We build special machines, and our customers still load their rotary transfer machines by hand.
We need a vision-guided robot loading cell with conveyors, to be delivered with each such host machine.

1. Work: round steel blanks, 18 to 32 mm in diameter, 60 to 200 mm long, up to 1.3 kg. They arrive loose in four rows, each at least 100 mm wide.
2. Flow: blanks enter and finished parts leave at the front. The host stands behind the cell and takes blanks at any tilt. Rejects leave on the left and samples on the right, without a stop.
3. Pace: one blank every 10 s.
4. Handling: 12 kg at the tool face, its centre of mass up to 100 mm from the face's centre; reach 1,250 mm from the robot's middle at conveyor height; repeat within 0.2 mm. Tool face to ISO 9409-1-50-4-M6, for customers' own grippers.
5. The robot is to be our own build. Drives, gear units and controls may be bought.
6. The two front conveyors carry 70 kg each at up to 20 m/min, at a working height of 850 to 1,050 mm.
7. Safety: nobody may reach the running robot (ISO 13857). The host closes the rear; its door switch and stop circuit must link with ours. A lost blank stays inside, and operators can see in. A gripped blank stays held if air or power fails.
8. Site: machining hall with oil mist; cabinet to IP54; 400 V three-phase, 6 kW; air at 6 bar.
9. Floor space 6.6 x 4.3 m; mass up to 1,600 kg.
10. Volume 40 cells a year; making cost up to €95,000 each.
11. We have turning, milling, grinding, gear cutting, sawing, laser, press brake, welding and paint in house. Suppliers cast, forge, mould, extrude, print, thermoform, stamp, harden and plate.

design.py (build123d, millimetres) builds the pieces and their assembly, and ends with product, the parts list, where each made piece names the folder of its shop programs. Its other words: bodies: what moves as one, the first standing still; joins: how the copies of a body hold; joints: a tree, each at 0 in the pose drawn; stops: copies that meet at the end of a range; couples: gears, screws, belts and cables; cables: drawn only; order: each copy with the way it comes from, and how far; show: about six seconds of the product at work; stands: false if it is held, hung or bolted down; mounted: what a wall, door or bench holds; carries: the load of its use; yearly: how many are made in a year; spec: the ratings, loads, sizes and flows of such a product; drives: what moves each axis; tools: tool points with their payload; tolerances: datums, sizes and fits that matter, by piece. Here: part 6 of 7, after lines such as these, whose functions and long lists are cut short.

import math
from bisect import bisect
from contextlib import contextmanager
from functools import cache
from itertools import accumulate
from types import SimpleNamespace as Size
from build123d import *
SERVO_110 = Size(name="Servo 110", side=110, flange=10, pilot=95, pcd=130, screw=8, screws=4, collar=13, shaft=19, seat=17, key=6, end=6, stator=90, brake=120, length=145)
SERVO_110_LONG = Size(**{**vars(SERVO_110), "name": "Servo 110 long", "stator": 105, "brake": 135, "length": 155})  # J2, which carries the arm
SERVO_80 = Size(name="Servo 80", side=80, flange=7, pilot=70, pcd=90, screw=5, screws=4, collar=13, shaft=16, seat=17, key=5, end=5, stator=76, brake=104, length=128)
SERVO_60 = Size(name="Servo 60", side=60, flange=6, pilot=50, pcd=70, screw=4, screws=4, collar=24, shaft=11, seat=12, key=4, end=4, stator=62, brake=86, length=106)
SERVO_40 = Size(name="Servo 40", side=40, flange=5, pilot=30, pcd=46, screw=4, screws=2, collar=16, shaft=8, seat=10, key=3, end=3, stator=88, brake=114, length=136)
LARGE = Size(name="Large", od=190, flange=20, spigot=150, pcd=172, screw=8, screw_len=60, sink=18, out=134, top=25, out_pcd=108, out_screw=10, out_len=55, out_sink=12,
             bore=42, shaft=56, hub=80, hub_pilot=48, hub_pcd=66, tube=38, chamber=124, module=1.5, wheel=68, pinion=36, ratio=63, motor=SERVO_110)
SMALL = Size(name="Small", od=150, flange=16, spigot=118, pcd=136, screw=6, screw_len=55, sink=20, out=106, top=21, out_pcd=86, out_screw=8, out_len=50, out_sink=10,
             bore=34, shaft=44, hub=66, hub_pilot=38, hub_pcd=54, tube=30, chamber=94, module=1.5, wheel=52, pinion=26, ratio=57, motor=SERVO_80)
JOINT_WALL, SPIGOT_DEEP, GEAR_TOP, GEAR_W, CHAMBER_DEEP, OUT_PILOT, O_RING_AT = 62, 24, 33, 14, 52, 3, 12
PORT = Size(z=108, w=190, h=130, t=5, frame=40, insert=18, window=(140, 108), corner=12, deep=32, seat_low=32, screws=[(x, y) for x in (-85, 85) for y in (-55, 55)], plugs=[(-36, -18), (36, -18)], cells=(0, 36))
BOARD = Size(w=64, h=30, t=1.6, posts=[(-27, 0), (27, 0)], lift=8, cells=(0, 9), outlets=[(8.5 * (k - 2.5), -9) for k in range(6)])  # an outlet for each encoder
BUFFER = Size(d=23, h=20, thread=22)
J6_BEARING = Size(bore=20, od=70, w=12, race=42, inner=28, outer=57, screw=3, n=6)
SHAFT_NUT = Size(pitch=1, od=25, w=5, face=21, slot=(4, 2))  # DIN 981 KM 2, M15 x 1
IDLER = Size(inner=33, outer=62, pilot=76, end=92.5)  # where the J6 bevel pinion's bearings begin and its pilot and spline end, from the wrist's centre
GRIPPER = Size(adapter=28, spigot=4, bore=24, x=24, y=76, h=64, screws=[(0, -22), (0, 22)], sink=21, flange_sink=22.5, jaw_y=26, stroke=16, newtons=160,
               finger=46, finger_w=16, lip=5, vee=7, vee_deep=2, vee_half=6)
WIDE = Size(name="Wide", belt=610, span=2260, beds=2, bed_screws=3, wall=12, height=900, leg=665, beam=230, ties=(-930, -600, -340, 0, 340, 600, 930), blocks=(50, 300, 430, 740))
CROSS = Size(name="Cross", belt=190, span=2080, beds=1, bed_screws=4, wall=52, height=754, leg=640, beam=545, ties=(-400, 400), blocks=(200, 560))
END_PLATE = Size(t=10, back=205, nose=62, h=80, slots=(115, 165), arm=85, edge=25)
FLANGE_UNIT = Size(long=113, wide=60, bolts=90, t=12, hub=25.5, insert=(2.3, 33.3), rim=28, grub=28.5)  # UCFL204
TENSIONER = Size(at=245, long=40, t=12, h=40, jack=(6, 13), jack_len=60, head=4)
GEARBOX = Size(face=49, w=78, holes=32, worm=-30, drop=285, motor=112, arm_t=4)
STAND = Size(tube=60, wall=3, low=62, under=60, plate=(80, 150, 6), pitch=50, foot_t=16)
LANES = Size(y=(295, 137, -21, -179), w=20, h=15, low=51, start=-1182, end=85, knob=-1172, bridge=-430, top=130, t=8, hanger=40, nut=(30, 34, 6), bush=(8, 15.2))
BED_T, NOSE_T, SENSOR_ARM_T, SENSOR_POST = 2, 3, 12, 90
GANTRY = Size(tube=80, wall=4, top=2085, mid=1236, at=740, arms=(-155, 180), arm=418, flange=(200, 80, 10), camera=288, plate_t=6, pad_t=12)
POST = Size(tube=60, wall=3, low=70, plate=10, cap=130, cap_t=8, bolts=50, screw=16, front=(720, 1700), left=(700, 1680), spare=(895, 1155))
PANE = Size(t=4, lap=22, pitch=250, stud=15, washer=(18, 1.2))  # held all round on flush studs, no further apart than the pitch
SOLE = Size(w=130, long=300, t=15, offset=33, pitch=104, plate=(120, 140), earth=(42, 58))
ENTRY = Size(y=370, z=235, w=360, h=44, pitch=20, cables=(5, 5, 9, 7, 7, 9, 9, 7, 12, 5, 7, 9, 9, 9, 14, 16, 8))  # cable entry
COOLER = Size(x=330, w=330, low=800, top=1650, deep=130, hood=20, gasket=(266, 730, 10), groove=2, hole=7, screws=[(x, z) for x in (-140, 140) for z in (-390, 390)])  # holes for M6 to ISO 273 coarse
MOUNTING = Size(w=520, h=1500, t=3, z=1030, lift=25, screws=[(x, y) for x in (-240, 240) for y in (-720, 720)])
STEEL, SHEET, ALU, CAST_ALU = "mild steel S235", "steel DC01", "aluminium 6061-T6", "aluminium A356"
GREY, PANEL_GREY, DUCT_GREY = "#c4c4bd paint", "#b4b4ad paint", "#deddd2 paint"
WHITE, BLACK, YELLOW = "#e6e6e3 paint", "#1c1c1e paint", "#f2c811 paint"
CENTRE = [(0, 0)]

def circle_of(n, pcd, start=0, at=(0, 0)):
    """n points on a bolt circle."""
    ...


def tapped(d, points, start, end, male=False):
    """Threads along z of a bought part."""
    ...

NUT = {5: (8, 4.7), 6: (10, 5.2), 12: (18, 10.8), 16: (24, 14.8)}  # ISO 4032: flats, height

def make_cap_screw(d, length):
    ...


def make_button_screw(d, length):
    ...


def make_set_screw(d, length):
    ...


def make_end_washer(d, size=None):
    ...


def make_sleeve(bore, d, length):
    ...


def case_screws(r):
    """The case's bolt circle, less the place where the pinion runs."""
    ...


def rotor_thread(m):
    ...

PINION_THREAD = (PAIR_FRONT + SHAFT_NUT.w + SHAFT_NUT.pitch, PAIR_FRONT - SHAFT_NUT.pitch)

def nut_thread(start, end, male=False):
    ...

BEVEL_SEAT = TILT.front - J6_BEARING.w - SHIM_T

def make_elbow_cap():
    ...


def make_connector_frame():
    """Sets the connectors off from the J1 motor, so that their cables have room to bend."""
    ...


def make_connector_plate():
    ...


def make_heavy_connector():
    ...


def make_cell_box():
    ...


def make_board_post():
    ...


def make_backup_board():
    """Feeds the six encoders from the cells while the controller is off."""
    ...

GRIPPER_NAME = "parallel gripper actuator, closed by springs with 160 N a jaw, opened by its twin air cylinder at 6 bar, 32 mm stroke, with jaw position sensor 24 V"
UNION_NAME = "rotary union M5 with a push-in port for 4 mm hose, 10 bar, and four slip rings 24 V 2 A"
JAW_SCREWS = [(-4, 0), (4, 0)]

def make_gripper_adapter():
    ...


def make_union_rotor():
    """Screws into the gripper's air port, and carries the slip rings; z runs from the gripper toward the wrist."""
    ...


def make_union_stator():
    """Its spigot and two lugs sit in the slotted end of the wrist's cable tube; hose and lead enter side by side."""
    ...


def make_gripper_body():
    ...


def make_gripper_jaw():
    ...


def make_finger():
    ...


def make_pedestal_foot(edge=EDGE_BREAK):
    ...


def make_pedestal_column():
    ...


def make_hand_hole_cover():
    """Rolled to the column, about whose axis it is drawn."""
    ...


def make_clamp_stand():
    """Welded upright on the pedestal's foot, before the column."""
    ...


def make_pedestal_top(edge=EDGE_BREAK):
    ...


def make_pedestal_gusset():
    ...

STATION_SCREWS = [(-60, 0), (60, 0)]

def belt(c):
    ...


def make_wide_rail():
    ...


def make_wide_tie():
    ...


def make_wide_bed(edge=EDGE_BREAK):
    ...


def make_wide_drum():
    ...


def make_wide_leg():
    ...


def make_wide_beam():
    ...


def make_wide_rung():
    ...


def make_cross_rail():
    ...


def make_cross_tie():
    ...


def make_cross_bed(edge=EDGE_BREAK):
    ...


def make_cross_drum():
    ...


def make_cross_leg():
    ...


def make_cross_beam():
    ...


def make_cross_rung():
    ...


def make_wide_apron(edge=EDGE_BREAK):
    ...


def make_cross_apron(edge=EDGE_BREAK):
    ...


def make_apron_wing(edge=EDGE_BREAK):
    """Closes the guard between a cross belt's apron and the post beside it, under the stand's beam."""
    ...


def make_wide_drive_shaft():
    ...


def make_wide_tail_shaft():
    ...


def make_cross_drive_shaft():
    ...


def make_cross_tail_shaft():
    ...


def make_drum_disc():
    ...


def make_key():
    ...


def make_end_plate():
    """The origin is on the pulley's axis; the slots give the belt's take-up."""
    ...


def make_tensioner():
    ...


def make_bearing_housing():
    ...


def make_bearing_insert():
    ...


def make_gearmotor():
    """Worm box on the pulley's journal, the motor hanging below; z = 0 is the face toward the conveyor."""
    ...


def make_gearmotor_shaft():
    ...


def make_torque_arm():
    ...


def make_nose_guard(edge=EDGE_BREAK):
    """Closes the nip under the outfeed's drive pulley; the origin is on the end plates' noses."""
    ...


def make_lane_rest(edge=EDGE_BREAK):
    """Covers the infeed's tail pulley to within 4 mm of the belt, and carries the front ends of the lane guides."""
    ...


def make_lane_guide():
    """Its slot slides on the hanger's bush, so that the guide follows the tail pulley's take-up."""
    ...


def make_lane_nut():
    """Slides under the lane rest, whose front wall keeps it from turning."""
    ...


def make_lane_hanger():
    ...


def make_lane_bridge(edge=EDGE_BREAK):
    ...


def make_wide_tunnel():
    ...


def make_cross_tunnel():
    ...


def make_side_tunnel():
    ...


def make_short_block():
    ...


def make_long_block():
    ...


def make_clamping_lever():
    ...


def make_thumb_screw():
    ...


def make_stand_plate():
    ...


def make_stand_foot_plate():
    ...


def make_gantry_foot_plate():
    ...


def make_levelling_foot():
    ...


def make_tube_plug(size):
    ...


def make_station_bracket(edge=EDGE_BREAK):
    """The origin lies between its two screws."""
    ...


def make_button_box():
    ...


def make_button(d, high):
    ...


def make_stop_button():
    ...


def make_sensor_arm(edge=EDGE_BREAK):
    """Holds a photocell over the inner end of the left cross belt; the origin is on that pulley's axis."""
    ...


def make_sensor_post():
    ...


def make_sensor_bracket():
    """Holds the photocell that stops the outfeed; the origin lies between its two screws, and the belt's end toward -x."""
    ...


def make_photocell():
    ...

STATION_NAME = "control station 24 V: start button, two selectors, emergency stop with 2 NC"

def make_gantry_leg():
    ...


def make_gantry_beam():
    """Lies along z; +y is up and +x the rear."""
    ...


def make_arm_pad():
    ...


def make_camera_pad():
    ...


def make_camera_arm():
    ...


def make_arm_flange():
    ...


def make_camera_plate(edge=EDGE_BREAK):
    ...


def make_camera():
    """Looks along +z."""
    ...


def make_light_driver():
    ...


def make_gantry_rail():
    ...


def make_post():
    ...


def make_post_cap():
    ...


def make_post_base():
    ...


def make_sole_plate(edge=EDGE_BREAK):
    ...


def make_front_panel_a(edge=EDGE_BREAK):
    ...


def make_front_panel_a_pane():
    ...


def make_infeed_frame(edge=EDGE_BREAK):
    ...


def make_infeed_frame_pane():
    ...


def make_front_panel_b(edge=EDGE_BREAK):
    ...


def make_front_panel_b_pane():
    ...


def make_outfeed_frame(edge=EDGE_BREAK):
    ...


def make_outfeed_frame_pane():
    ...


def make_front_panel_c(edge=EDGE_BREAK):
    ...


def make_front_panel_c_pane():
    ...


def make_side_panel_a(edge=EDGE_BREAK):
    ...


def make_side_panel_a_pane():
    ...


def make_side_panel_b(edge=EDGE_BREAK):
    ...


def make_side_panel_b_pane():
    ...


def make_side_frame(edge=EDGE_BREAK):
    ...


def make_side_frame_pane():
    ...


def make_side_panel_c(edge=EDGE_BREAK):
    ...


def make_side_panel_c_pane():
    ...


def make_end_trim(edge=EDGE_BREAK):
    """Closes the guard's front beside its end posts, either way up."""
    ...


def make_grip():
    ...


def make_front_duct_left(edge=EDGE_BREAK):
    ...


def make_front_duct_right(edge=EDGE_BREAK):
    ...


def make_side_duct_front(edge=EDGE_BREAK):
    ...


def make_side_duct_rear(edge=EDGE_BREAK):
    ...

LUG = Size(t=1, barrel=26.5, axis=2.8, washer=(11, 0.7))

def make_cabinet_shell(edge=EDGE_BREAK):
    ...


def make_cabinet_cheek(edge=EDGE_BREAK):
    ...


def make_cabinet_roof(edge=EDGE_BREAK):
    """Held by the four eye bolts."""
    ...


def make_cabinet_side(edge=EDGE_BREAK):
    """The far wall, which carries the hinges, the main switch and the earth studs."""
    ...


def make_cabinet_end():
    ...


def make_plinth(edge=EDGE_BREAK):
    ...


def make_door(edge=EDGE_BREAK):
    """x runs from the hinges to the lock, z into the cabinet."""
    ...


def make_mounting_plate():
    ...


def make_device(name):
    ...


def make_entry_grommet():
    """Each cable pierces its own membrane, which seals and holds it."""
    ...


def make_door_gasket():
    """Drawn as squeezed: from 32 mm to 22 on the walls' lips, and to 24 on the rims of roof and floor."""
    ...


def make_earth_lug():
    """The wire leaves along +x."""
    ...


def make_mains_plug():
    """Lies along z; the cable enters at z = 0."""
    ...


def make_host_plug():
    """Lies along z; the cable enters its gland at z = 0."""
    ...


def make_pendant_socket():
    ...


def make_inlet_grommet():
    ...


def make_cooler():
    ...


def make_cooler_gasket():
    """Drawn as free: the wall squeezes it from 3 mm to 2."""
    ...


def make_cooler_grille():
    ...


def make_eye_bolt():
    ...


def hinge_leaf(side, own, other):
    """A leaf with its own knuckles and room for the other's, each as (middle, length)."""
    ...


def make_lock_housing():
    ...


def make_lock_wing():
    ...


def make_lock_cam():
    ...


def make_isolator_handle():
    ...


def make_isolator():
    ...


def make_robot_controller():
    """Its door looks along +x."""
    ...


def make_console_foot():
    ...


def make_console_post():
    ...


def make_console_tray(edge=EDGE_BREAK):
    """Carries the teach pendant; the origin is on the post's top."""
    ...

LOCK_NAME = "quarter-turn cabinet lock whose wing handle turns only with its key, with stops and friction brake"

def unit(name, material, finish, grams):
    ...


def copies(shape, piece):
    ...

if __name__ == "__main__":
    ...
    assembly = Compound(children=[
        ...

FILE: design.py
        *copies(make_elbow_cap(), "Elbow cap"),  # Elbow cap
        *copies(make_connector_plate(), "Connector plate"),  # Connector plate
        *copies(make_connector_frame(), "Connector frame"),  # Connector frame
        *copies(make_backup_board(), "Backup board"),  # Backup board
        *copies(make_heavy_connector(), "Main connector"),  # Main connector
        *copies(make_heavy_connector(), "Wrist connector"),  # Wrist connector
        *copies(make_cell_box(), "Cell box"),  # Cell box
        *copies(make_board_post(), "Board post"),  # Board post
        *copies(make_gripper_adapter(), "Gripper adapter"),  # Gripper adapter
        *copies(make_finger(), "Finger"),  # Finger
        *copies(make_gripper_body(), "Gripper body"),  # Gripper body
        *copies(make_gripper_jaw(), "Gripper jaw"),  # Gripper jaw
        *copies(make_union_rotor(), "Union rotor"),  # Union rotor
        *copies(make_union_stator(), "Union stator"),  # Union stator
        *copies(make_pedestal_foot(), "Pedestal foot"),  # Pedestal foot
        *copies(make_pedestal_column(), "Pedestal column"),  # Pedestal column
        *copies(make_pedestal_top(), "Pedestal top"),  # Pedestal top
        *copies(make_pedestal_gusset(), "Pedestal gusset"),  # Pedestal gusset
        *copies(make_clamp_stand(), "Clamp stand"),  # Clamp stand
        *copies(make_hand_hole_cover(), "Hand hole cover"),  # Hand hole cover
        *copies(make_wide_rail(), "Wide rail"),  # Wide rail
        *copies(make_wide_tie(), "Wide tie"),  # Wide tie
        *copies(make_wide_bed(), "Wide bed"),  # Wide bed
        *copies(make_wide_drum(), "Wide drum"),  # Wide drum
        *copies(make_wide_leg(), "Wide leg"),  # Wide leg
        *copies(make_wide_beam(), "Wide beam"),  # Wide beam
        *copies(make_wide_rung(), "Wide rung"),  # Wide rung
        *copies(make_cross_rail(), "Cross rail"),  # Cross rail
        *copies(make_cross_tie(), "Cross tie"),  # Cross tie
        *copies(make_cross_bed(), "Cross bed"),  # Cross bed
        *copies(make_cross_drum(), "Cross drum"),  # Cross drum
        *copies(make_cross_leg(), "Cross leg"),  # Cross leg
        *copies(make_cross_beam(), "Cross beam"),  # Cross beam
        *copies(make_cross_rung(), "Cross rung"),  # Cross rung
        *copies(make_drum_disc(), "Drum disc"),  # Drum disc
        *copies(make_wide_drive_shaft(), "Wide drive shaft"),  # Wide drive shaft
        *copies(make_wide_tail_shaft(), "Wide tail shaft"),  # Wide tail shaft
        *copies(make_cross_drive_shaft(), "Cross drive shaft"),  # Cross drive shaft
        *copies(make_cross_tail_shaft(), "Cross tail shaft"),  # Cross tail shaft
        *copies(make_wide_apron(), "Wide apron"),  # Wide apron
        *copies(make_cross_apron(), "Cross apron"),  # Cross apron
        *copies(make_apron_wing(), "Apron wing"),  # Apron wing
        *copies(make_end_plate(), "End plate"),  # End plate
        *copies(make_tensioner(), "Tensioner"),  # Tensioner
        *copies(make_torque_arm(), "Torque arm"),  # Torque arm
        *copies(make_nose_guard(), "Nose guard"),  # Nose guard
        *copies(make_lane_rest(), "Lane rest"),  # Lane rest
        *copies(make_lane_guide(), "Lane guide"),  # Lane guide
        *copies(make_lane_nut(), "Lane nut"),  # Lane nut
        *copies(make_lane_hanger(), "Lane hanger"),  # Lane hanger
        *copies(make_sleeve(6.2, *LANES.bush), "Lane bush"),  # Lane bush
        *copies(make_lane_bridge(), "Lane bridge"),  # Lane bridge
        *copies(make_wide_tunnel(), "Wide tunnel"),  # Wide tunnel
        *copies(make_cross_tunnel(), "Cross tunnel"),  # Cross tunnel
        *copies(make_side_tunnel(), "Side tunnel"),  # Side tunnel
        *copies(make_short_block(), "Short block"),  # Short block
        *copies(make_long_block(), "Long block"),  # Long block
        *copies(make_stand_plate(), "Stand plate"),  # Stand plate
        *copies(make_stand_foot_plate(), "Stand foot plate"),  # Stand foot plate
        *copies(make_gantry_foot_plate(), "Gantry foot plate"),  # Gantry foot plate
        *copies(make_station_bracket(), "Station bracket"),  # Station bracket

        *copies(make_sensor_arm(), "Sensor arm"),  # Sensor arm
        *copies(make_sensor_bracket(), "Sensor bracket"),  # Sensor bracket
        *copies(belt(WIDE), "White belt"),  # White belt
        *copies(belt(WIDE), "Blue belt"),  # Blue belt
        *copies(belt(CROSS), "Cross belt"),  # Cross belt
        *copies(make_key(), "Key"),  # Key
        *copies(make_bearing_housing(), "Bearing housing"),  # Bearing housing
        *copies(make_bearing_insert(), "Bearing insert"),  # Bearing insert
        *copies(make_gearmotor(), "Gearmotor"),  # Gearmotor
        *copies(make_gearmotor_shaft(), "Gearmotor shaft"),  # Gearmotor shaft
        *copies(make_sleeve(8.4, 16, GEARBOX.face - GEARBOX.arm_t - END_PLATE.t), "Torque sleeve"),  # Torque sleeve
        *copies(make_clamping_lever(), "Clamping lever"),  # Clamping lever
        *copies(make_thumb_screw(), "Thumb screw"),  # Thumb screw
        *copies(make_levelling_foot(), "Levelling foot"),  # Levelling foot
        *copies(make_tube_plug(STAND), "Stand plug"),  # Stand plug
        *copies(make_tube_plug(GANTRY), "Gantry plug"),  # Gantry plug
        *copies(make_button_box(), "Button box"),  # Button box
        *copies(make_button(28, 12), "Start button"),  # Start button
        *copies(make_button(26, 16), "Selector"),  # Selector
        *copies(make_button(60, 2), "Stop collar"),  # Stop collar
        *copies(make_stop_button(), "Stop button"),  # Stop button
        *copies(make_photocell(), "Photocell"),  # Photocell
        *copies(make_sensor_post(), "Sensor post"),  # Sensor post
        *copies(make_gantry_leg(), "Gantry leg"),  # Gantry leg
        *copies(make_gantry_beam(), "Gantry beam"),  # Gantry beam
        *copies(make_arm_pad(), "Arm pad"),  # Arm pad
        *copies(make_camera_pad(), "Camera pad"),  # Camera pad
        *copies(make_camera_arm(), "Camera arm"),  # Camera arm
        *copies(make_arm_flange(), "Arm flange"),  # Arm flange
        *copies(make_camera_plate(), "Camera plate"),  # Camera plate
        *copies(make_gantry_rail(), "Gantry rail"),  # Gantry rail
        *copies(make_camera(), "Camera"),  # Camera
        *copies(make_light_driver(), "Light driver"),  # Light driver
        *copies(make_post(), "Post"),  # Post
        *copies(make_post_cap(), "Post cap"),  # Post cap
        *copies(make_post_base(), "Post base"),  # Post base
        *copies(make_sole_plate(), "Sole plate"),  # Sole plate
        *copies(make_front_panel_a(), "Front panel A"),  # Front panel A
        *copies(make_front_panel_a_pane(), "Front panel A pane"),  # Front panel A pane
        *copies(make_infeed_frame(), "Infeed frame"),  # Infeed frame
        *copies(make_infeed_frame_pane(), "Infeed frame pane"),  # Infeed frame pane
        *copies(make_front_panel_b(), "Front panel B"),  # Front panel B
        *copies(make_front_panel_b_pane(), "Front panel B pane"),  # Front panel B pane
        *copies(make_outfeed_frame(), "Outfeed frame"),  # Outfeed frame
        *copies(make_outfeed_frame_pane(), "Outfeed frame pane"),  # Outfeed frame pane
        *copies(make_front_panel_c(), "Front panel C"),  # Front panel C
        *copies(make_front_panel_c_pane(), "Front panel C pane"),  # Front panel C pane
        *copies(make_side_panel_a(), "Side panel A"),  # Side panel A
        *copies(make_side_panel_a_pane(), "Side panel A pane"),  # Side panel A pane
        *copies(make_side_panel_b(), "Side panel B"),  # Side panel B
        *copies(make_side_panel_b_pane(), "Side panel B pane"),  # Side panel B pane
        *copies(make_side_frame(), "Side frame"),  # Side frame
        *copies(make_side_frame_pane(), "Side frame pane"),  # Side frame pane
        *copies(make_side_panel_c(), "Side panel C"),  # Side panel C
        *copies(make_side_panel_c_pane(), "Side panel C pane"),  # Side panel C pane
        *copies(make_end_trim(), "End trim"),  # End trim
        *copies(make_front_duct_left(), "Front duct left"),  # Front duct left
        *copies(make_front_duct_right(), "Front duct right"),  # Front duct right
        *copies(make_side_duct_front(), "Side duct front"),  # Side duct front
        *copies(make_side_duct_rear(), "Side duct rear"),  # Side duct rear
        *copies(make_grip(), "Grip"),  # Grip
        *copies(make_sleeve(13, 30, POST.low - SOLE.t), "Post sleeve"),  # Post sleeve
        *copies(make_cabinet_shell(), "Cabinet shell"),  # Cabinet shell
        *copies(make_cabinet_side(), "Cabinet side"),  # Cabinet side
        *copies(make_cabinet_end(), "Cabinet end"),  # Cabinet end
        *copies(make_cabinet_cheek(), "Cabinet cheek"),  # Cabinet cheek
        *copies(make_cabinet_roof(), "Cabinet roof"),  # Cabinet roof
        *copies(make_plinth(), "Plinth"),  # Plinth
        *copies(make_door(), "Door"),  # Door
        *copies(make_mounting_plate(), "Mounting plate"),  # Mounting plate
        *copies(make_inlet_grommet(), "Inlet grommet"),  # Inlet grommet
        *copies(make_console_foot(), "Console foot"),  # Console foot
        *copies(make_console_post(), "Console post"),  # Console post
        *copies(make_console_tray(), "Console tray"),  # Console tray
        *copies(make_device("Inverter"), "Inverter"),  # Inverter
        *copies(make_device("Power supply"), "Power supply"),  # Power supply
        *copies(make_device("Controller rack"), "Controller rack"),  # Controller rack
        *copies(make_device("Safety relay"), "Safety relay"),  # Safety relay
        *copies(make_device("Contactor"), "Contactor"),  # Contactor
        *copies(make_device("Vision computer"), "Vision computer"),  # Vision computer
        *copies(make_device("Main breaker"), "Main breaker"),  # Main breaker
        *copies(make_device("Controller breaker"), "Controller breaker"),  # Controller breaker
        *copies(make_device("Branch breaker"), "Branch breaker"),  # Branch breaker
        *copies(make_device("Circuit protector"), "Circuit protector"),  # Circuit protector
        *copies(make_device("Terminal rail"), "Terminal rail"),  # Terminal rail
        *copies(make_cooler(), "Cooler"),  # Cooler
        *copies(make_cooler_gasket(), "Cooler gasket"),  # Cooler gasket
        *copies(make_cooler_grille(), "Cooler grille"),  # Cooler grille
        *copies(make_entry_grommet(), "Entry grommet"),  # Entry grommet
        *copies(make_mains_plug(), "Mains plug"),  # Mains plug
        *copies(make_host_plug(), "Host plug"),  # Host plug
        *copies(make_pendant_socket(), "Pendant socket"),  # Pendant socket
        *copies(make_eye_bolt(), "Eye bolt"),  # Eye bolt
        *copies(hinge_leaf(-1, [(-19, 18), (19, 18)], [(0, 20)]), "Hinge frame leaf"),  # Hinge frame leaf
        *copies(hinge_leaf(1, [(0, 19.8)], [(-19, 18.2), (19, 18.2)]), "Hinge door leaf"),  # Hinge door leaf
        *copies(make_lock_housing(), "Lock housing"),  # Lock housing
        *copies(make_sleeve(22, 30, 6), "Lock nut"),  # Lock nut
        *copies(make_lock_wing(), "Lock wing"),  # Lock wing
        *copies(make_lock_cam(), "Lock cam"),  # Lock cam
        *copies(make_door_gasket(), "Door gasket"),  # Door gasket
        *copies(make_end_washer(6, LUG.washer), "Toothed washer"),  # Toothed washer
        *copies(make_earth_lug(), "Earth lug"),  # Earth lug
        *copies(make_isolator_handle(), "Isolator handle"),  # Isolator handle
        *copies(make_isolator(), "Isolator"),  # Isolator
        *copies(make_sleeve(6.4, 16, MOUNTING.lift), "Plate sleeve"),  # Plate sleeve
        *copies(make_robot_controller(), "Robot controller"),  # Robot controller
        *copies(make_end_washer(8), "End washer M8"),  # End washer M8
        *copies(make_end_washer(6), "End washer M6"),  # End washer M6
        *copies(make_end_washer(5), "End washer M5"),  # End washer M5
        *copies(make_end_washer(4), "End washer M4"),  # End washer M4
        *copies(make_end_washer(3), "End washer M3"),  # End washer M3
        *copies(make_button_screw(3, 6), "Button screw M3x6"),  # Button screw M3x6
        *copies(make_button_screw(3, 8), "Button screw M3x8"),  # Button screw M3x8
        *copies(make_button_screw(3, 12), "Button screw M3x12"),  # Button screw M3x12
        *copies(make_button_screw(4, 8), "Button screw M4x8"),  # Button screw M4x8
        *copies(make_button_screw(4, 10), "Button screw M4x10"),  # Button screw M4x10
        *copies(make_button_screw(4, 12), "Button screw M4x12"),  # Button screw M4x12
        *copies(make_button_screw(4, 16), "Button screw M4x16"),  # Button screw M4x16
        *copies(make_button_screw(4, 20), "Button screw M4x20"),  # Button screw M4x20
        *copies(make_button_screw(5, 8), "Button screw M5x8"),  # Button screw M5x8
        *copies(make_button_screw(5, 12), "Button screw M5x12"),  # Button screw M5x12
        *copies(make_button_screw(6, 10), "Button screw M6x10"),  # Button screw M6x10
        *copies(make_button_screw(6, 12), "Button screw M6x12"),  # Button screw M6x12
        *copies(make_button_screw(6, 16), "Button screw M6x16"),  # Button screw M6x16
        *copies(make_button_screw(6, 30), "Button screw M6x30"),  # Button screw M6x30
        *copies(make_button_screw(6, 40), "Button screw M6x40"),  # Button screw M6x40
        *copies(make_button_screw(8, 12), "Button screw M8x12"),  # Button screw M8x12
        *copies(make_button_screw(8, 20), "Button screw M8x20"),  # Button screw M8x20
        *copies(make_cap_screw(3, 14), "Screw M3x14"),  # Screw M3x14
        *copies(make_cap_screw(3, 25), "Screw M3x25"),  # Screw M3x25
        *copies(make_cap_screw(4, 12), "Screw M4x12"),  # Screw M4x12
        *copies(make_cap_screw(4, 14), "Screw M4x14"),  # Screw M4x14
        *copies(make_cap_screw(4, 16), "Screw M4x16"),  # Screw M4x16
        *copies(make_cap_screw(4, 20), "Screw M4x20"),  # Screw M4x20
        *copies(make_cap_screw(4, 30), "Screw M4x30"),  # Screw M4x30
        *copies(make_cap_screw(5, 12), "Screw M5x12"),  # Screw M5x12
        *copies(make_cap_screw(5, 16), "Screw M5x16"),  # Screw M5x16
        *copies(make_cap_screw(5, 20), "Screw M5x20"),  # Screw M5x20
        *copies(make_cap_screw(5, 25), "Screw M5x25"),  # Screw M5x25
        *copies(make_cap_screw(5, 40), "Screw M5x40"),  # Screw M5x40
        *copies(make_cap_screw(5, 45), "Screw M5x45"),  # Screw M5x45
        *copies(make_cap_screw(5, 55), "Screw M5x55"),  # Screw M5x55
        *copies(make_cap_screw(5, 60), "Screw M5x60"),  # Screw M5x60
        *copies(make_cap_screw(6, 12), "Screw M6x12"),  # Screw M6x12
        *copies(make_cap_screw(6, 14), "Screw M6x14"),  # Screw M6x14
        *copies(make_cap_screw(6, 55), "Screw M6x55"),  # Screw M6x55
        *copies(make_cap_screw(8, 16), "Screw M8x16"),  # Screw M8x16
        *copies(make_cap_screw(8, 20), "Screw M8x20"),  # Screw M8x20
        *copies(make_cap_screw(8, 30), "Screw M8x30"),  # Screw M8x30
        *copies(make_cap_screw(8, 50), "Screw M8x50"),  # Screw M8x50
        *copies(make_cap_screw(8, 60), "Screw M8x60"),  # Screw M8x60
        *copies(make_cap_screw(8, 100), "Screw M8x100"),  # Screw M8x100
        *copies(make_cap_screw(8, 150), "Screw M8x150"),  # Screw M8x150
        *copies(make_cap_screw(10, 25), "Screw M10x25"),  # Screw M10x25
        *copies(make_cap_screw(10, 55), "Screw M10x55"),  # Screw M10x55
        *copies(make_cap_screw(12, 20), "Screw M12x20"),  # Screw M12x20
        *copies(make_cap_screw(12, 60), "Screw M12x60"),  # Screw M12x60
        *copies(make_cap_screw(12, 80), "Screw M12x80"),  # Screw M12x80
        *copies(make_cap_screw(16, 25), "Screw M16x25"),  # Screw M16x25
        *copies(make_cap_screw(16, 40), "Screw M16x40"),  # Screw M16x40
        *copies(make_set_screw(6, 6), "Set screw M6x6"),  # Set screw M6x6
        *copies(make_set_screw(8, 8), "Set screw M8x8"),  # Set screw M8x8
    ])

product = {
    "name": "Vision-guided robot loading cell",
    "yearly": 40,
    "pieces": {
        "Bearing 7001 inner": unit("angular contact ball bearing 7001 A, 12 x 28 x 8, dynamic 5.8 kN, static 2.98 kN", "bearing steel", "ground steel", 7),
        "Bearing 7001 outer": unit("angular contact ball bearing 7001 A, 12 x 28 x 8, dynamic 5.8 kN, static 2.98 kN", "bearing steel", "ground steel", 14),
        "Bearing 7002 inner": unit("angular contact ball bearing 7002 A, 15 x 32 x 9, of a pair matched face to face with light preload, dynamic 6.1 kN, static 3.45 kN", "bearing steel", "ground steel", 10),
        "Bearing 7002 outer": unit("angular contact ball bearing 7002 A, 15 x 32 x 9, of a pair matched face to face with light preload, dynamic 6.1 kN, static 3.45 kN", "bearing steel", "ground steel", 20),
        "Bearing 6001 inner": unit("deep groove ball bearing 6001, 12 x 28 x 8, dynamic 5.1 kN, static 2.36 kN", "bearing steel", "ground steel", 7),
        "Bearing 6001 outer": unit("deep groove ball bearing 6001, 12 x 28 x 8, dynamic 5.1 kN, static 2.36 kN", "bearing steel", "ground steel", 14),
        "Shaft nut": {**unit("bearing lock nut DIN 981 KM 2, M15 x 1, with thread locker", "steel", "bright steel", 10), "threads": nut_thread(0, SHAFT_NUT.w)},
        "Bearing 32004 inner": unit("precision taper roller bearing 32004 X P5, 20 x 42 x 15, dynamic 24.2 kN, static 27 kN", "bearing steel", "ground steel", 62),
        "Bearing 32004 outer": unit("precision taper roller bearing 32004 X P5, 20 x 42 x 15, dynamic 24.2 kN, static 27 kN", "bearing steel", "ground steel", 36),
        "Washer M8": {**unit("large washer ISO 7093 8.4 x 24 x 2", "steel", "zinc steel", 6)},
        "Nut M5": {"bought": "ISO4032 M5"},
        "Pane stud": {"bought": "STUD M5x15", "finish": PANEL_GREY},
        "Pane nut": {**unit("locking nut M5 with a captive 18 mm washer", "steel", "zinc steel", 3), "threads": tapped(5, CENTRE, 0, PANE.washer[1] + NUT[5][1])},
        "Nut M6": {"bought": "ISO4032 M6"},
        "Nut M12": {"bought": "ISO4032 M12"},
        "Dowel 8x20": {"bought": "ISO2338 8x20"},
        "Dowel 6x12": {"bought": "ISO2338 6x12"},
        "Dowel 5x16": {"bought": "ISO2338 5x16"},
        "Dowel 5x30": {"bought": "ISO2338 5x30"},
        "Large O-ring": {"bought": "ORING 146x2.5"},
        "Small O-ring": {"bought": "ORING 114x2.5"},
        "Thin nut M16": {"bought": "ISO4035 M16"},
        "Washer M10": {"bought": "ISO7089 M10"},
        "Washer M12": {"bought": "ISO7089 M12"},
        "Bed screw": {"bought": "ISO10642 M3x8", "finish": "stainless steel"},
        "Tie screw": {"bought": "ISO10642 M6x40", "finish": "zinc steel"},
        "Jack screw": {"bought": f"ISO4017 M6x{TENSIONER.jack_len}", "finish": "zinc steel"},
        "Clinch nut": {"bought": "CLINCH M5"},
        "Head shim": unit("ground shim ring 27 x 32 x 1, steel", "steel", "ground steel", 2),
        "Cup shim": unit("shim ring 30 x 42 x 1, steel, DIN 988", "steel", "bright steel", 5),
        "Shaft shim": unit("shim ring 12 x 18 x 1, steel, DIN 988", "steel", "bright steel", 1),
        "Bearing spacer": unit("ground bearing spacer sleeve 12.1 x 17 x 21", "steel", "ground steel", 18),
        "Large tube seal": {**unit("lip seal G 38 x 48 x 4", "rubber NBR", "black rubber", 4)},
        "Small tube seal": {**unit("lip seal G 30 x 40 x 4", "rubber NBR", "black rubber", 4)},
        "J4 tube seal": {**unit("lip seal G 40 x 47 x 4", "rubber NBR", "black rubber", 3)},
        "Wrist tube seal": {**unit("lip seal G 15 x 21 x 3", "rubber NBR", "black rubber", 1)},
        "Servo 110 stator": {**unit("AC servo motor 1.5 kW, 4.8 N m, 5500 rpm, flange 110, 24 V brake, absolute encoder, with shaft seal", "steel", "black paint", 3400)},
        "Servo 110 rotor": {**unit("AC servo motor 1.5 kW, 4.8 N m, 5500 rpm, flange 110, 24 V brake, absolute encoder, with shaft seal", "steel", "bright steel", 1300), "threads": rotor_thread(SERVO_110)},
        "Servo 110 brake": {**unit("AC servo motor 1.5 kW, 4.8 N m, 5500 rpm, flange 110, 24 V brake, absolute encoder, with shaft seal", "steel", "grey steel", 1000)},
        "Servo 110 encoder": {**unit("AC servo motor 1.5 kW, 4.8 N m, 5500 rpm, flange 110, 24 V brake, absolute encoder, with shaft seal", "PBT-GF30", "#c0281e plastic", 300)},
        "Servo 110 long stator": unit("AC servo motor 1.8 kW, 5.7 N m, 5000 rpm, flange 110, 24 V brake, absolute encoder, with shaft seal", "steel", "black paint", 4000),
        "Servo 110 long rotor": {**unit("AC servo motor 1.8 kW, 5.7 N m, 5000 rpm, flange 110, 24 V brake, absolute encoder, with shaft seal", "steel", "bright steel", 1550), "threads": rotor_thread(SERVO_110_LONG)},
        "Servo 110 long brake": unit("AC servo motor 1.8 kW, 5.7 N m, 5000 rpm, flange 110, 24 V brake, absolute encoder, with shaft seal", "steel", "grey steel", 1000),
        "Servo 110 long encoder": unit("AC servo motor 1.8 kW, 5.7 N m, 5000 rpm, flange 110, 24 V brake, absolute encoder, with shaft seal", "PBT-GF30", "#c0281e plastic", 280),
        "Servo 80 stator": {**unit("AC servo motor 0.75 kW, 2.4 N m, 5000 rpm, flange 80, 24 V brake, absolute encoder, with shaft seal", "steel", "black paint", 1600)},
        "Servo 80 rotor": {**unit("AC servo motor 0.75 kW, 2.4 N m, 5000 rpm, flange 80, 24 V brake, absolute encoder, with shaft seal", "steel", "bright steel", 600), "threads": rotor_thread(SERVO_80)},
        "Servo 80 brake": {**unit("AC servo motor 0.75 kW, 2.4 N m, 5000 rpm, flange 80, 24 V brake, absolute encoder, with shaft seal", "steel", "grey steel", 500)},
        "Servo 80 encoder": {**unit("AC servo motor 0.75 kW, 2.4 N m, 5000 rpm, flange 80, 24 V brake, absolute encoder, with shaft seal", "PBT-GF30", "#c0281e plastic", 200)},
        "Servo 60 stator": {**unit("AC servo motor 0.4 kW, 1.3 N m, 5000 rpm, flange 60, 24 V brake, absolute encoder, with shaft seal", "steel", "black paint", 850)},
        "Servo 60 rotor": {**unit("AC servo motor 0.4 kW, 1.3 N m, 5000 rpm, flange 60, 24 V brake, absolute encoder, with shaft seal", "steel", "bright steel", 300), "threads": rotor_thread(SERVO_60)},
        "Servo 60 brake": {**unit("AC servo motor 0.4 kW, 1.3 N m, 5000 rpm, flange 60, 24 V brake, absolute encoder, with shaft seal", "steel", "grey steel", 250)},
        "Servo 60 encoder": {**unit("AC servo motor 0.4 kW, 1.3 N m, 5000 rpm, flange 60, 24 V brake, absolute encoder, with shaft seal", "PBT-GF30", "#c0281e plastic", 100)},
        "Servo 40 stator": {**unit("AC servo motor 0.35 kW, 0.56 N m, 6000 rpm, flange 40, 24 V brake, absolute encoder, with shaft seal", "steel", "black paint", 485)},
        "Servo 40 rotor": {**unit("AC servo motor 0.35 kW, 0.56 N m, 6000 rpm, flange 40, 24 V brake, absolute encoder, with shaft seal", "steel", "bright steel", 140), "threads": rotor_thread(SERVO_40)},
        "Servo 40 brake": {**unit("AC servo motor 0.35 kW, 0.56 N m, 6000 rpm, flange 40, 24 V brake, absolute encoder, with shaft seal", "steel", "grey steel", 120)},
        "Servo 40 encoder": {**unit("AC servo motor 0.35 kW, 0.56 N m, 6000 rpm, flange 40, 24 V brake, absolute encoder, with shaft seal", "PBT-GF30", "#c0281e plastic", 50)},
        "Large reducer case": {**unit("hollow cycloidal reducer 63 to 1, 600 N m, bore 42, with main bearing and lip seals", "alloy steel", "blackened steel", 2800), "threads": tapped(LARGE.screw, case_screws(LARGE), 0, LARGE.flange)},
        "Large reducer output": {**unit("hollow cycloidal reducer 63 to 1, 600 N m, bore 42, with main bearing and lip seals", "alloy steel", "bright steel", 4100)},
        "Large reducer input": {**unit("hollow cycloidal reducer 63 to 1, 600 N m, bore 42, with main bearing and lip seals", "alloy steel", "bright steel", 660), "threads": tapped(5, circle_of(4, LARGE.hub_pcd, 45), -GEAR_TOP, -SPIGOT_DEEP - 0.5)},
        "Small reducer case": {**unit("hollow cycloidal reducer 57 to 1, 260 N m, bore 34, with main bearing and lip seals", "alloy steel", "blackened steel", 1430), "threads": tapped(SMALL.screw, case_screws(SMALL), 0, SMALL.flange)},
        "Small reducer output": {**unit("hollow cycloidal reducer 57 to 1, 260 N m, bore 34, with main bearing and lip seals", "alloy steel", "bright steel", 2320)},
        "Small reducer input": {**unit("hollow cycloidal reducer 57 to 1, 260 N m, bore 34, with main bearing and lip seals", "alloy steel", "bright steel", 380), "threads": tapped(5, circle_of(4, SMALL.hub_pcd, 45), -GEAR_TOP, -SPIGOT_DEEP - 0.5)},
        "J4 bearing outer ring": {**unit("crossed roller ring with through holes in both rings, 55 x 120 x 15, static 29.5 kN", "bearing steel", "ground steel", 600)},
        "J4 bearing inner ring": {**unit("crossed roller ring with through holes in both rings, 55 x 120 x 15, static 29.5 kN", "bearing steel", "ground steel", 360)},
        "J5 bearing outer ring": {**unit("sealed crossed roller ring with through holes in both rings, 35 x 95 x 15, static 22.3 kN", "bearing steel", "ground steel", 400)},
        "J5 bearing inner ring": {**unit("sealed crossed roller ring with through holes in both rings, 35 x 95 x 15, static 22.3 kN", "bearing steel", "ground steel", 260)},
        "J6 bearing outer ring": {**unit("sealed crossed roller ring with through holes in both rings, 20 x 70 x 12, static 8.35 kN", "bearing steel", "ground steel", 200)},
        "J6 bearing inner ring": {**unit("sealed crossed roller ring with through holes in both rings, 20 x 70 x 12, static 8.35 kN", "bearing steel", "ground steel", 90)},
        "J4 ring gear": {**unit("hypoid reducer gear set 25 to 1, ring 118", "alloy steel", "bright steel", 1010)},
        "J4 hypoid pinion": unit("hypoid reducer gear set 25 to 1, ring 118", "alloy steel", "bright steel", 410),
        "J5 ring gear": {**unit("hypoid reducer gear set 44 to 1, ring 88", "alloy steel", "bright steel", 420)},
        "J5 hypoid pinion": {**unit("hypoid reducer gear set 44 to 1, ring 88", "alloy steel", "bright steel", 320), "threads": nut_thread(*PINION_THREAD, True)},
        "J6 ring gear": {**unit("hypoid reducer gear set 20 to 1, ring 76", "alloy steel", "bright steel", 235)},
        "J6 hypoid pinion": {**unit("hypoid reducer gear set 20 to 1, ring 76", "alloy steel", "bright steel", 325), "threads": nut_thread(*PINION_THREAD, True)},
        "J6 bevel pinion": {**unit("spiral bevel reducer gear set 22 to 16, hollow", "alloy steel", "bright steel", 128), "threads": tapped(5, CENTRE, IDLER.end, IDLER.end - 15)},
        "J6 bevel gear": {**unit("spiral bevel reducer gear set 22 to 16, hollow", "alloy steel", "bright steel", 260), "threads": tapped(3, circle_of(6, J6_BEARING.inner, 30), BEVEL_SEAT, BEVEL_SEAT - 9)},
        "J4 seal": {**unit("radial shaft seal 110 x 130 x 10", "rubber NBR", "black rubber", 55)},
        "J5 seal": unit("radial shaft seal 60 x 72 x 6", "rubber NBR", "black rubber", 12),
        "J6 seal": unit("radial shaft seal 36 x 50 x 7", "rubber NBR", "black rubber", 10),
        "J4 seal sleeve": unit("hardened and plunge-ground seal sleeve 100 x 110 x 12", "bearing steel", "ground steel", 155),
        "Stop buffer": {**unit("stop pin M16 x 22 with a bonded polyurethane buffer 23 x 20", "alloy steel", "blackened steel", 65), "threads": tapped(16, CENTRE, 0, -BUFFER.thread, True)},
        "Large harness clamp": {"folder": "large_harness_clamp", "material": ALU, "finish": "aluminium"},
        "Small harness clamp": {"folder": "small_harness_clamp", "material": ALU, "finish": "aluminium"},
        "Large clamp cap": {"folder": "large_clamp_cap", "material": ALU, "finish": "aluminium"},
        "Small clamp cap": {"folder": "small_clamp_cap", "material": ALU, "finish": "aluminium"},
        "Large clamp liner": unit("slit rubber sleeve 22 x 29 x 10", "rubber NBR", "black rubber", 3),
        "Small clamp liner": unit("slit rubber sleeve 19 x 26 x 10", "rubber NBR", "black rubber", 3),
        "Clamp sleeve": unit("spacer sleeve 8 x 4.3 x 4", "steel", "zinc steel", 1),
        "J4 gear shim": {"folder": "j4_gear_shim", "material": "stainless steel 304", "finish": "stainless steel"},
        "J5 gear shim": {"folder": "j5_gear_shim", "material": "stainless steel 304", "finish": "stainless steel"},
        "J6 gear shim": {"folder": "j6_gear_shim", "material": "stainless steel 304", "finish": "stainless steel"},
        "Large pinion": {"folder": "large_pinion", "material": "case-hardening steel 16MnCr5", "finish": "bright steel"},
        "Small pinion": {"folder": "small_pinion", "material": "case-hardening steel 16MnCr5", "finish": "bright steel"},
        "J4 pinion": {"folder": "j4_pinion", "material": "case-hardening steel 16MnCr5", "finish": "bright steel"},
        "Wrist pinion": {"folder": "wrist_pinion", "material": "case-hardening steel 16MnCr5", "finish": "bright steel"},
        "Large centre gear": {"folder": "large_centre_gear", "material": "case-hardening steel 16MnCr5", "finish": "bright steel"},
        "Small centre gear": {"folder": "small_centre_gear", "material": "case-hardening steel 16MnCr5", "finish": "bright steel"},
        "Large cable tube": {"folder": "large_cable_tube", "material": ALU, "finish": "anodised aluminium"},
        "Small cable tube": {"folder": "small_cable_tube", "material": ALU, "finish": "anodised aluminium"},
        "J4 cable tube": {"folder": "j4_cable_tube", "material": ALU, "finish": "anodised aluminium"},
        "Wrist cable tube": {"folder": "wrist_cable_tube", "material": ALU, "finish": "anodised aluminium"},
        "Bearing sleeve": {"folder": "bearing_sleeve", "material": ALU, "finish": "aluminium"},
        "Base": {"folder": "base", "material": "cast iron", "finish": "#4d5052 paint"},
        "J1 housing": {"folder": "j1_housing", "material": ALU, "finish": BLACK},
        "Turret": {"folder": "turret", "material": "cast iron", "finish": YELLOW},
        "Upper arm": {"folder": "upper_arm", "material": CAST_ALU, "finish": YELLOW},
        "Elbow": {"folder": "elbow", "material": CAST_ALU, "finish": YELLOW},
        "J4 gear case": {"folder": "j4_gear_case", "material": ALU, "finish": BLACK},
        "J4 lid": {"folder": "j4_lid", "material": ALU, "finish": "anodised aluminium"},
        "Forearm": {"folder": "forearm", "material": CAST_ALU, "finish": YELLOW},
        "Motor plate": {"folder": "motor_plate", "material": ALU, "finish": BLACK},
        "Wrist case": {"folder": "wrist_case", "material": CAST_ALU, "finish": BLACK},
        "Wrist cover": {"folder": "wrist_cover", "material": ALU, "finish": BLACK},
        "Tilt housing": {"folder": "tilt_housing", "material": CAST_ALU, "finish": BLACK},
        "Tool flange": {"folder": "tool_flange", "material": "alloy steel 42CrMo4", "finish": "blackened steel"},
        "Turret cover": {"folder": "turret_cover", "material": "PA12", "finish": YELLOW},
        "J3 cover": {"folder": "j3_cover", "material": "PA12", "finish": YELLOW},
        "J4 motor cover": {"folder": "j4_motor_cover", "material": "PA12", "finish": BLACK},
        "J4 cap": {"folder": "j4_cap", "material": "PA12", "finish": BLACK},
        "J4 bush": {"folder": "j4_bush", "material": "PA12", "finish": "#9a9c9e paint"},
        "Shoulder cap": {"folder": "shoulder_cap", "material": "PA12", "finish": YELLOW},
        "Elbow cap": {"folder": "elbow_cap", "material": "PA12", "finish": BLACK},
        "Connector plate": {"folder": "connector_plate", "material": STEEL, "finish": BLACK},
        "Connector frame": {"folder": "connector_frame", "material": ALU, "finish": BLACK},
        "Backup board": {"folder": "backup_board", "material": "FR4", "finish": "green"},
        "Main connector": {**unit("heavy-duty modular connector, 12 poles 500 V 25 A and 24 poles 50 V, keyed, with hood", "aluminium", "#9a9c9e paint", 320)},
        "Wrist connector": {**unit("heavy-duty modular connector, 12 poles 500 V 10 A, 24 poles 50 V and one air contact, keyed, with hood", "aluminium", "black paint", 300)},
        "Cell box": {**unit("encoder backup battery box 6 V", "ABS", "black plastic", 140)},
        "Board post": {**unit("hexagon standoff M3 x 8, male and female", "brass", "brass", 2), "threads": tapped(3, CENTRE, 0, -PORT.t, True) + tapped(3, CENTRE, BOARD.lift, BOARD.lift - 6)},
        "Gripper adapter": {"folder": "gripper_adapter", "material": ALU, "finish": "black anodised aluminium"},
        "Finger": {"folder": "finger", "material": ALU, "finish": "#77797b anodised aluminium"},
        "Gripper body": {**unit(GRIPPER_NAME, "aluminium", "#77797b anodised aluminium", 360), "threads": tapped(4, GRIPPER.screws, 0, 10) + tapped(5, CENTRE, 0, 6)},
        "Gripper jaw": {**unit(GRIPPER_NAME, "steel", "bright steel", 35), "threads": [{"male": False, "d": 3, "pitch": 0.5, "from": [x, 5, GRIPPER.h + 8], "to": [x, -5, GRIPPER.h + 8]} for x, _ in JAW_SCREWS]},
        "Union rotor": {**unit(UNION_NAME, "stainless steel", "stainless steel", 18), "threads": tapped(5, CENTRE, 0, -4, True)},
        "Union stator": unit(UNION_NAME, "aluminium", "black anodised aluminium", 22),
        "Pedestal foot": {"folder": "pedestal_foot", "material": STEEL, "finish": BLACK},
        "Pedestal column": {"folder": "pedestal_column", "material": STEEL, "finish": BLACK},
        "Pedestal top": {"folder": "pedestal_top", "material": STEEL, "finish": BLACK},
        "Pedestal gusset": {"folder": "pedestal_gusset", "material": STEEL, "finish": BLACK},
        "Clamp stand": {"folder": "clamp_stand", "material": STEEL, "finish": BLACK},
        "Hand hole cover": {"folder": "hand_hole_cover", "material": SHEET, "finish": BLACK},
        "Wide rail": {"folder": "wide_rail", "material": "aluminium 6063-T6", "finish": "#3a3b3d anodised aluminium"},
        "Wide tie": {"folder": "wide_tie", "material": ALU, "finish": "aluminium"},
        "Wide bed": {"folder": "wide_bed", "material": "stainless steel 304", "finish": "stainless steel"},
        "Wide drum": {"folder": "wide_drum", "material": STEEL, "finish": "zinc steel"},
        "Wide leg": {"folder": "wide_leg", "material": STEEL, "finish": BLACK},
        "Wide beam": {"folder": "wide_beam", "material": STEEL, "finish": BLACK},
        "Wide rung": {"folder": "wide_rung", "material": STEEL, "finish": BLACK},
        "Cross rail": {"folder": "cross_rail", "material": "aluminium 6063-T6", "finish": "#3a3b3d anodised aluminium"},
        "Cross tie": {"folder": "cross_tie", "material": ALU, "finish": "aluminium"},
        "Cross bed": {"folder": "cross_bed", "material": "stainless steel 304", "finish": "stainless steel"},
        "Cross drum": {"folder": "cross_drum", "material": STEEL, "finish": "zinc steel"},
        "Cross leg": {"folder": "cross_leg", "material": STEEL, "finish": BLACK},
        "Cross beam": {"folder": "cross_beam", "material": STEEL, "finish": BLACK},
        "Cross rung": {"folder": "cross_rung", "material": STEEL, "finish": BLACK},
        "Drum disc": {"folder": "drum_disc", "material": STEEL, "finish": "zinc steel"},
        "Wide drive shaft": {"folder": "wide_drive_shaft", "material": STEEL, "finish": "zinc steel"},
        "Wide tail shaft": {"folder": "wide_tail_shaft", "material": STEEL, "finish": "zinc steel"},
        "Cross drive shaft": {"folder": "cross_drive_shaft", "material": STEEL, "finish": "zinc steel"},
        "Cross tail shaft": {"folder": "cross_tail_shaft", "material": STEEL, "finish": "zinc steel"},
        "Wide apron": {"folder": "wide_apron", "material": SHEET, "finish": BLACK},
        "Cross apron": {"folder": "cross_apron", "material": SHEET, "finish": BLACK},
        "Apron wing": {"folder": "apron_wing", "material": SHEET, "finish": BLACK},
        "End plate": {"folder": "end_plate", "material": STEEL, "finish": BLACK},
        "Tensioner": {"folder": "tensioner", "material": STEEL, "finish": "zinc steel"},
        "Torque arm": {"folder": "torque_arm", "material": STEEL, "finish": "zinc steel"},
        "Nose guard": {"folder": "nose_guard", "material": STEEL, "finish": BLACK},
        "Lane rest": {"folder": "lane_rest", "material": STEEL, "finish": "#2c2d2f paint"},
        "Lane guide": {"folder": "lane_guide", "material": ALU, "finish": "#38393b anodised aluminium"},
        "Lane nut": {"folder": "lane_nut", "material": STEEL, "finish": "zinc steel"},
        "Lane hanger": {"folder": "lane_hanger", "material": ALU, "finish": "aluminium"},
        "Lane bush": unit("spacer sleeve 8 x 6.2 x 15.2", "brass", "brass", 3),
        "Lane bridge": {"folder": "lane_bridge", "material": STEEL, "finish": BLACK},
        "Wide tunnel": {"folder": "wide_tunnel", "material": "PC", "finish": "clear"},
        "Cross tunnel": {"folder": "cross_tunnel", "material": "PC", "finish": "clear"},
        "Side tunnel": {"folder": "side_tunnel", "material": "PC", "finish": "clear"},
        "Short block": {"folder": "short_block", "material": ALU, "finish": "black anodised aluminium"},
        "Long block": {"folder": "long_block", "material": ALU, "finish": "black anodised aluminium"},
        "Stand plate": {"folder": "stand_plate", "material": STEEL, "finish": BLACK},
        "Stand foot plate": {"folder": "stand_foot_plate", "material": STEEL, "finish": BLACK},
        "Gantry foot plate": {"folder": "gantry_foot_plate", "material": STEEL, "finish": BLACK},
        "Station bracket": {"folder": "station_bracket", "material": STEEL, "finish": BLACK},
        "Sensor arm": {"folder": "sensor_arm", "material": STEEL, "finish": BLACK},
        "Sensor bracket": {"folder": "sensor_bracket", "material": STEEL, "finish": "#2c2d2f paint"},
        "White belt": {**unit("spliced PVC conveyor belt 610 x 4800 x 2, white", "rubber", "#f4f4f2 rubber", 6700)},
        "Blue belt": {**unit("spliced PVC conveyor belt 610 x 4800 x 2, blue", "rubber", "#23449a rubber", 6700)},
        "Cross belt": {**unit("spliced PVC conveyor belt 190 x 4440 x 2, blue", "rubber", "#23449a rubber", 1950)},
        "Key": {**unit("parallel key DIN 6885 A 6 x 6 x 50", "steel", "bright steel", 14)},
        "Bearing housing": {**unit("oval flanged bearing unit UCFL204, shaft 20", "cast iron", "#2c2d2f paint", 330)},

        "Bearing insert": {**unit("oval flanged bearing unit UCFL204, shaft 20", "bearing steel", "bright steel", 72), "threads": [{"male": False, "d": 6, "pitch": 1, "from": [0, 14, FLANGE_UNIT.grub], "to": [0, 10, FLANGE_UNIT.grub]}]},
        "Gearmotor": {**unit("three-phase motor 400 V 0.18 kW with worm gearbox 30 to 1, 24 N m, hollow shaft 20", "aluminium", "aluminium", 6200), "threads": tapped(6, circle_of(4, 2 * GEARBOX.holes), 0, 12)},
        "Gearmotor shaft": {**unit("three-phase motor 400 V 0.18 kW with worm gearbox 30 to 1, 24 N m, hollow shaft 20", "steel", "bright steel", 250)},
        "Torque sleeve": {**unit("spacer sleeve 16 x 8.4 x 35", "steel", "zinc steel", 40)},
        "Clamping lever": {**unit("clamping lever M8 x 20, 63 long", "zinc", "#e0561f paint", 70), "threads": tapped(8, CENTRE, 0, -20, True)},
        "Thumb screw": {**unit("knurled thumb screw M6 x 25, DIN 464", "steel", "zinc steel", 32), "threads": tapped(6, CENTRE, 0, -25, True)},
        "Levelling foot": {**unit("levelling foot M16 x 80 whose stem turns in its base, base 80 with a lug and fixing hole, 800 kg", "steel", "black plastic", 220), "threads": tapped(16, CENTRE, 115, 35, True)},
        "Stand plug": {**unit("ribbed tube plug 60 x 60", "LDPE", "black plastic", 18)},
        "Gantry plug": {**unit("ribbed tube plug 80 x 80", "LDPE", "black plastic", 32)},
        "Button box": {**unit(STATION_NAME, "PC", "#dcdcd8 plastic", 260), "threads": tapped(4, STATION_SCREWS, 0, 10)},
        "Start button": {**unit(STATION_NAME, "PC", "#35b34a plastic", 30)},
        "Selector": {**unit(STATION_NAME, "PC", "black plastic", 30)},
        "Stop collar": {**unit(STATION_NAME, "PC", "#e8b416 plastic", 5)},
        "Stop button": {**unit(STATION_NAME, "PC", "#c0281e plastic", 45)},
        "Photocell": {**unit("diffuse photocell 24 V, M8 plug", "ABS", "black plastic", 25)},
        "Sensor post": {**unit("hexagon standoff M4 x 90, male and female", "steel", "zinc steel", 38), "threads": tapped(4, CENTRE, 0, -8, True) + tapped(4, CENTRE, SENSOR_POST, SENSOR_POST - 10)},
        "Gantry leg": {"folder": "gantry_leg", "material": STEEL, "finish": BLACK},
        "Gantry beam": {"folder": "gantry_beam", "material": STEEL, "finish": BLACK},
        "Arm pad": {"folder": "arm_pad", "material": STEEL, "finish": BLACK},
        "Camera pad": {"folder": "camera_pad", "material": STEEL, "finish": BLACK},
        "Camera arm": {"folder": "camera_arm", "material": STEEL, "finish": BLACK},
        "Arm flange": {"folder": "arm_flange", "material": STEEL, "finish": BLACK},
        "Camera plate": {"folder": "camera_plate", "material": "aluminium 5052-H32", "finish": "#d8d8d8 anodised aluminium"},
        "Gantry rail": {"folder": "gantry_rail", "material": STEEL, "finish": BLACK},
        "Camera": {**unit("machine vision camera 24 V with 12 mm lens and ring light", "aluminium", "black paint", 520)},
        "Light driver": {**unit("strobe driver for a ring light, 24 V", "aluminium", "black paint", 210)},
        "Post": {"folder": "post", "material": STEEL, "finish": GREY},
        "Post cap": {"folder": "post_cap", "material": STEEL, "finish": GREY},
        "Post base": {"folder": "post_base", "material": STEEL, "finish": GREY},
        "Sole plate": {"folder": "sole_plate", "material": STEEL, "finish": "zinc steel"},
        "Front panel A": {"folder": "front_panel_a", "material": SHEET, "finish": PANEL_GREY},
        "Front panel A pane": {"folder": "front_panel_a_pane", "material": "PC", "finish": "clear"},
        "Infeed frame": {"folder": "infeed_frame", "material": SHEET, "finish": PANEL_GREY},
        "Infeed frame pane": {"folder": "infeed_frame_pane", "material": "PC", "finish": "clear"},
        "Front panel B": {"folder": "front_panel_b", "material": SHEET, "finish": PANEL_GREY},
        "Front panel B pane": {"folder": "front_panel_b_pane", "material": "PC", "finish": "clear"},
        "Outfeed frame": {"folder": "outfeed_frame", "material": SHEET, "finish": PANEL_GREY},
        "Outfeed frame pane": {"folder": "outfeed_frame_pane", "material": "PC", "finish": "clear"},
        "Front panel C": {"folder": "front_panel_c", "material": SHEET, "finish": PANEL_GREY},
        "Front panel C pane": {"folder": "front_panel_c_pane", "material": "PC", "finish": "clear"},
        "Side panel A": {"folder": "side_panel_a", "material": SHEET, "finish": PANEL_GREY},
        "Side panel A pane": {"folder": "side_panel_a_pane", "material": "PC", "finish": "clear"},
        "Side panel B": {"folder": "side_panel_b", "material": SHEET, "finish": PANEL_GREY},
        "Side panel B pane": {"folder": "side_panel_b_pane", "material": "PC", "finish": "clear"},
        "Side frame": {"folder": "side_frame", "material": SHEET, "finish": PANEL_GREY},
        "Side frame pane": {"folder": "side_frame_pane", "material": "PC", "finish": "clear"},
        "Side panel C": {"folder": "side_panel_c", "material": SHEET, "finish": PANEL_GREY},
        "Side panel C pane": {"folder": "side_panel_c_pane", "material": "PC", "finish": "clear"},
        "End trim": {"folder": "end_trim", "material": SHEET, "finish": PANEL_GREY},
        "Front duct left": {"folder": "front_duct_left", "material": SHEET, "finish": DUCT_GREY},
        "Front duct right": {"folder": "front_duct_right", "material": SHEET, "finish": DUCT_GREY},
        "Side duct front": {"folder": "side_duct_front", "material": SHEET, "finish": DUCT_GREY},
        "Side duct rear": {"folder": "side_duct_rear", "material": SHEET, "finish": DUCT_GREY},
        "Grip": {**unit("snap-in recessed grip 102 x 52", "PA6", "#8b8b86 plastic", 22)},
        "Post sleeve": {**unit("spacer sleeve 30 x 13 x 55", "steel", "zinc steel", 248)},
        "Cabinet shell": {"folder": "cabinet_shell", "material": SHEET, "finish": WHITE},
        "Cabinet side": {"folder": "cabinet_side", "material": SHEET, "finish": WHITE},
        "Cabinet end": {"folder": "cabinet_end", "material": SHEET, "finish": WHITE},
        "Cabinet cheek": {"folder": "cabinet_cheek", "material": SHEET, "finish": WHITE},
        "Cabinet roof": {"folder": "cabinet_roof", "material": SHEET, "finish": WHITE},
        "Plinth": {"folder": "plinth", "material": STEEL, "finish": BLACK},
        "Door": {"folder": "door", "material": SHEET, "finish": WHITE},
        "Mounting plate": {"folder": "mounting_plate", "material": "galvanised steel DX51D", "finish": "zinc steel"},
        "Inlet grommet": {**unit("cable grommet 25 x 6", "rubber EPDM", "black rubber", 4)},
        "Console foot": {"folder": "console_foot", "material": STEEL, "finish": GREY},
        "Console post": {"folder": "console_post", "material": STEEL, "finish": GREY},
        "Console tray": {"folder": "console_tray", "material": STEEL, "finish": WHITE},
        "Inverter": {**unit("frequency inverter 400 V 0.37 kW with safe torque off", "PC V0", "#2c2d2f plastic", 1100)},
        "Power supply": {**unit("power supply 400 V to 24 V 10 A", "PC V0", "aluminium", 1200)},
        "Controller rack": {**unit("PLC 24 V with 32 inputs, 32 outputs and network switch", "PC V0", "#4d5a66 plastic", 900)},
        "Safety relay": {**unit("two-channel safety relay 24 V", "PC V0", "#e8b416 plastic", 350)},
        "Contactor": {**unit("contactor 400 V 25 A, coil 24 V", "PC V0", "#77797b plastic", 550)},
        "Vision computer": {**unit("fanless vision computer 24 V 60 W", "PC V0", "black paint", 2400)},
        "Main breaker": {**unit("three-pole main breaker 400 V 25 A", "PC V0", "white plastic", 900)},
        "Controller breaker": unit("three-pole miniature circuit breaker 400 V 16 A, curve D", "PC V0", "white plastic", 360),
        "Branch breaker": unit("three-pole miniature circuit breaker 400 V 6 A, curve C", "PC V0", "white plastic", 360),
        "Circuit protector": unit("electronic circuit breaker 24 V, eight channels, each set from 0.5 to 6 A", "PC V0", "#77797b plastic", 200),
        "Terminal rail": {**unit("finger-safe terminal strip on 35 mm rail, with earth terminals and a screwed cover over the supply terminals", "PC V0", "#77797b plastic", 800)},
        "Cooler": {**unit("wall-mounted cabinet cooler 400 V 750 W", "steel", WHITE, 24000), "threads": tapped(6, COOLER.screws, 0, 14)},
        "Cooler gasket": {**unit("self-adhesive foam gasket 10 x 3", "foam", "black rubber", 8)},
        "Cooler grille": {**unit("wall-mounted cabinet cooler 400 V 750 W", "ABS", "black plastic", 1500)},
        "Entry grommet": {**unit(f"membrane cable entry grommet {ENTRY.w} x {ENTRY.h} with strain relief", "rubber EPDM", "black rubber", 150)},
        "Mains plug": {**unit("CEE mains plug 400 V 32 A, five poles", "PA6", "#c0281e plastic", 300)},
        "Host plug": unit("heavy-duty cable plug, size 6 B, 24 poles 24 V 10 A, keyed, with hood and gland", "aluminium", "#9a9c9e paint", 220),
        "Pendant socket": {**unit("panel socket for the teach pendant, 20 poles, keyed", "PA6", "black plastic", 9)},
        "Eye bolt": {**unit("eye bolt DIN 580 M12", "steel", "zinc steel", 180), "threads": tapped(12, CENTRE, 0, -20, True)},
        "Hinge frame leaf": {**unit("cabinet hinge 40 x 56, 180 degrees", "zinc", "black paint", 45)},
        "Hinge door leaf": {**unit("cabinet hinge 40 x 56, 180 degrees", "zinc", "black paint", 30)},
        "Lock housing": {**unit(LOCK_NAME, "zinc", "black paint", 70)},
        "Lock nut": {**unit(LOCK_NAME, "steel", "zinc steel", 15)},
        "Lock wing": {**unit(LOCK_NAME, "zinc", "black paint", 55)},
        "Lock cam": {**unit(LOCK_NAME, "steel", "zinc steel", 30)},
        "Door gasket": {**unit("self-adhesive soft foam gasket 14 x 32", "foam", "black rubber", 90)},
        "Toothed washer": {**unit("toothed lock washer DIN 6798 A 6.4", "spring steel", "zinc steel", 0.3)},
        "Earth lug": {**unit("insulated cable lug for an M6 stud, 6 mm2", "copper", "tin", 2)},
        "Isolator handle": {**unit("main switch 400 V 32 A for a 22 mm hole", "PA6", "#c0281e plastic", 60)},
        "Isolator": {**unit("main switch 400 V 32 A for a 22 mm hole", "PA6", "#77797b plastic", 220)},
        "Plate sleeve": {**unit("spacer sleeve 16 x 6.4 x 25", "steel", "zinc steel", 33)},
        "Robot controller": {**unit("robot controller 400 V 6 kVA with six-axis servo amplifier, brake outputs, two-channel stop input and output, two-channel guard input, safe zone and axis monitoring, network port and air valve", "steel", "#3c3f3e paint", 120000)},
        "End washer M8": {**unit("large washer 8.4 x 28 x 4", "steel", "zinc steel", 18)},
        "End washer M6": {**unit("large washer 6.4 x 24 x 1.6", "steel", "zinc steel", 5)},
        "End washer M5": {**unit("large washer 5.4 x 20 x 1.5", "steel", "zinc steel", 3)},
        "End washer M4": {**unit("large washer 4.4 x 15 x 1.2", "steel", "zinc steel", 2)},
        "End washer M3": {**unit("large washer 3.4 x 12 x 1", "steel", "zinc steel", 1)},
        "Button screw M3x6": {"bought": "ISO7380 M3x6"},
        "Button screw M3x8": {"bought": "ISO7380 M3x8"},
        "Button screw M3x12": {"bought": "ISO7380 M3x12"},
        "Button screw M4x8": {"bought": "ISO7380 M4x8"},
        "Button screw M4x10": {"bought": "ISO7380 M4x10"},
        "Button screw M4x12": {"bought": "ISO7380 M4x12"},
        "Button screw M4x16": {"bought": "ISO7380 M4x16"},
        "Button screw M4x20": {"bought": "ISO7380 M4x20"},
        "Button screw M5x8": {"bought": "ISO7380 M5x8"},
        "Button screw M5x12": {"bought": "ISO7380 M5x12"},
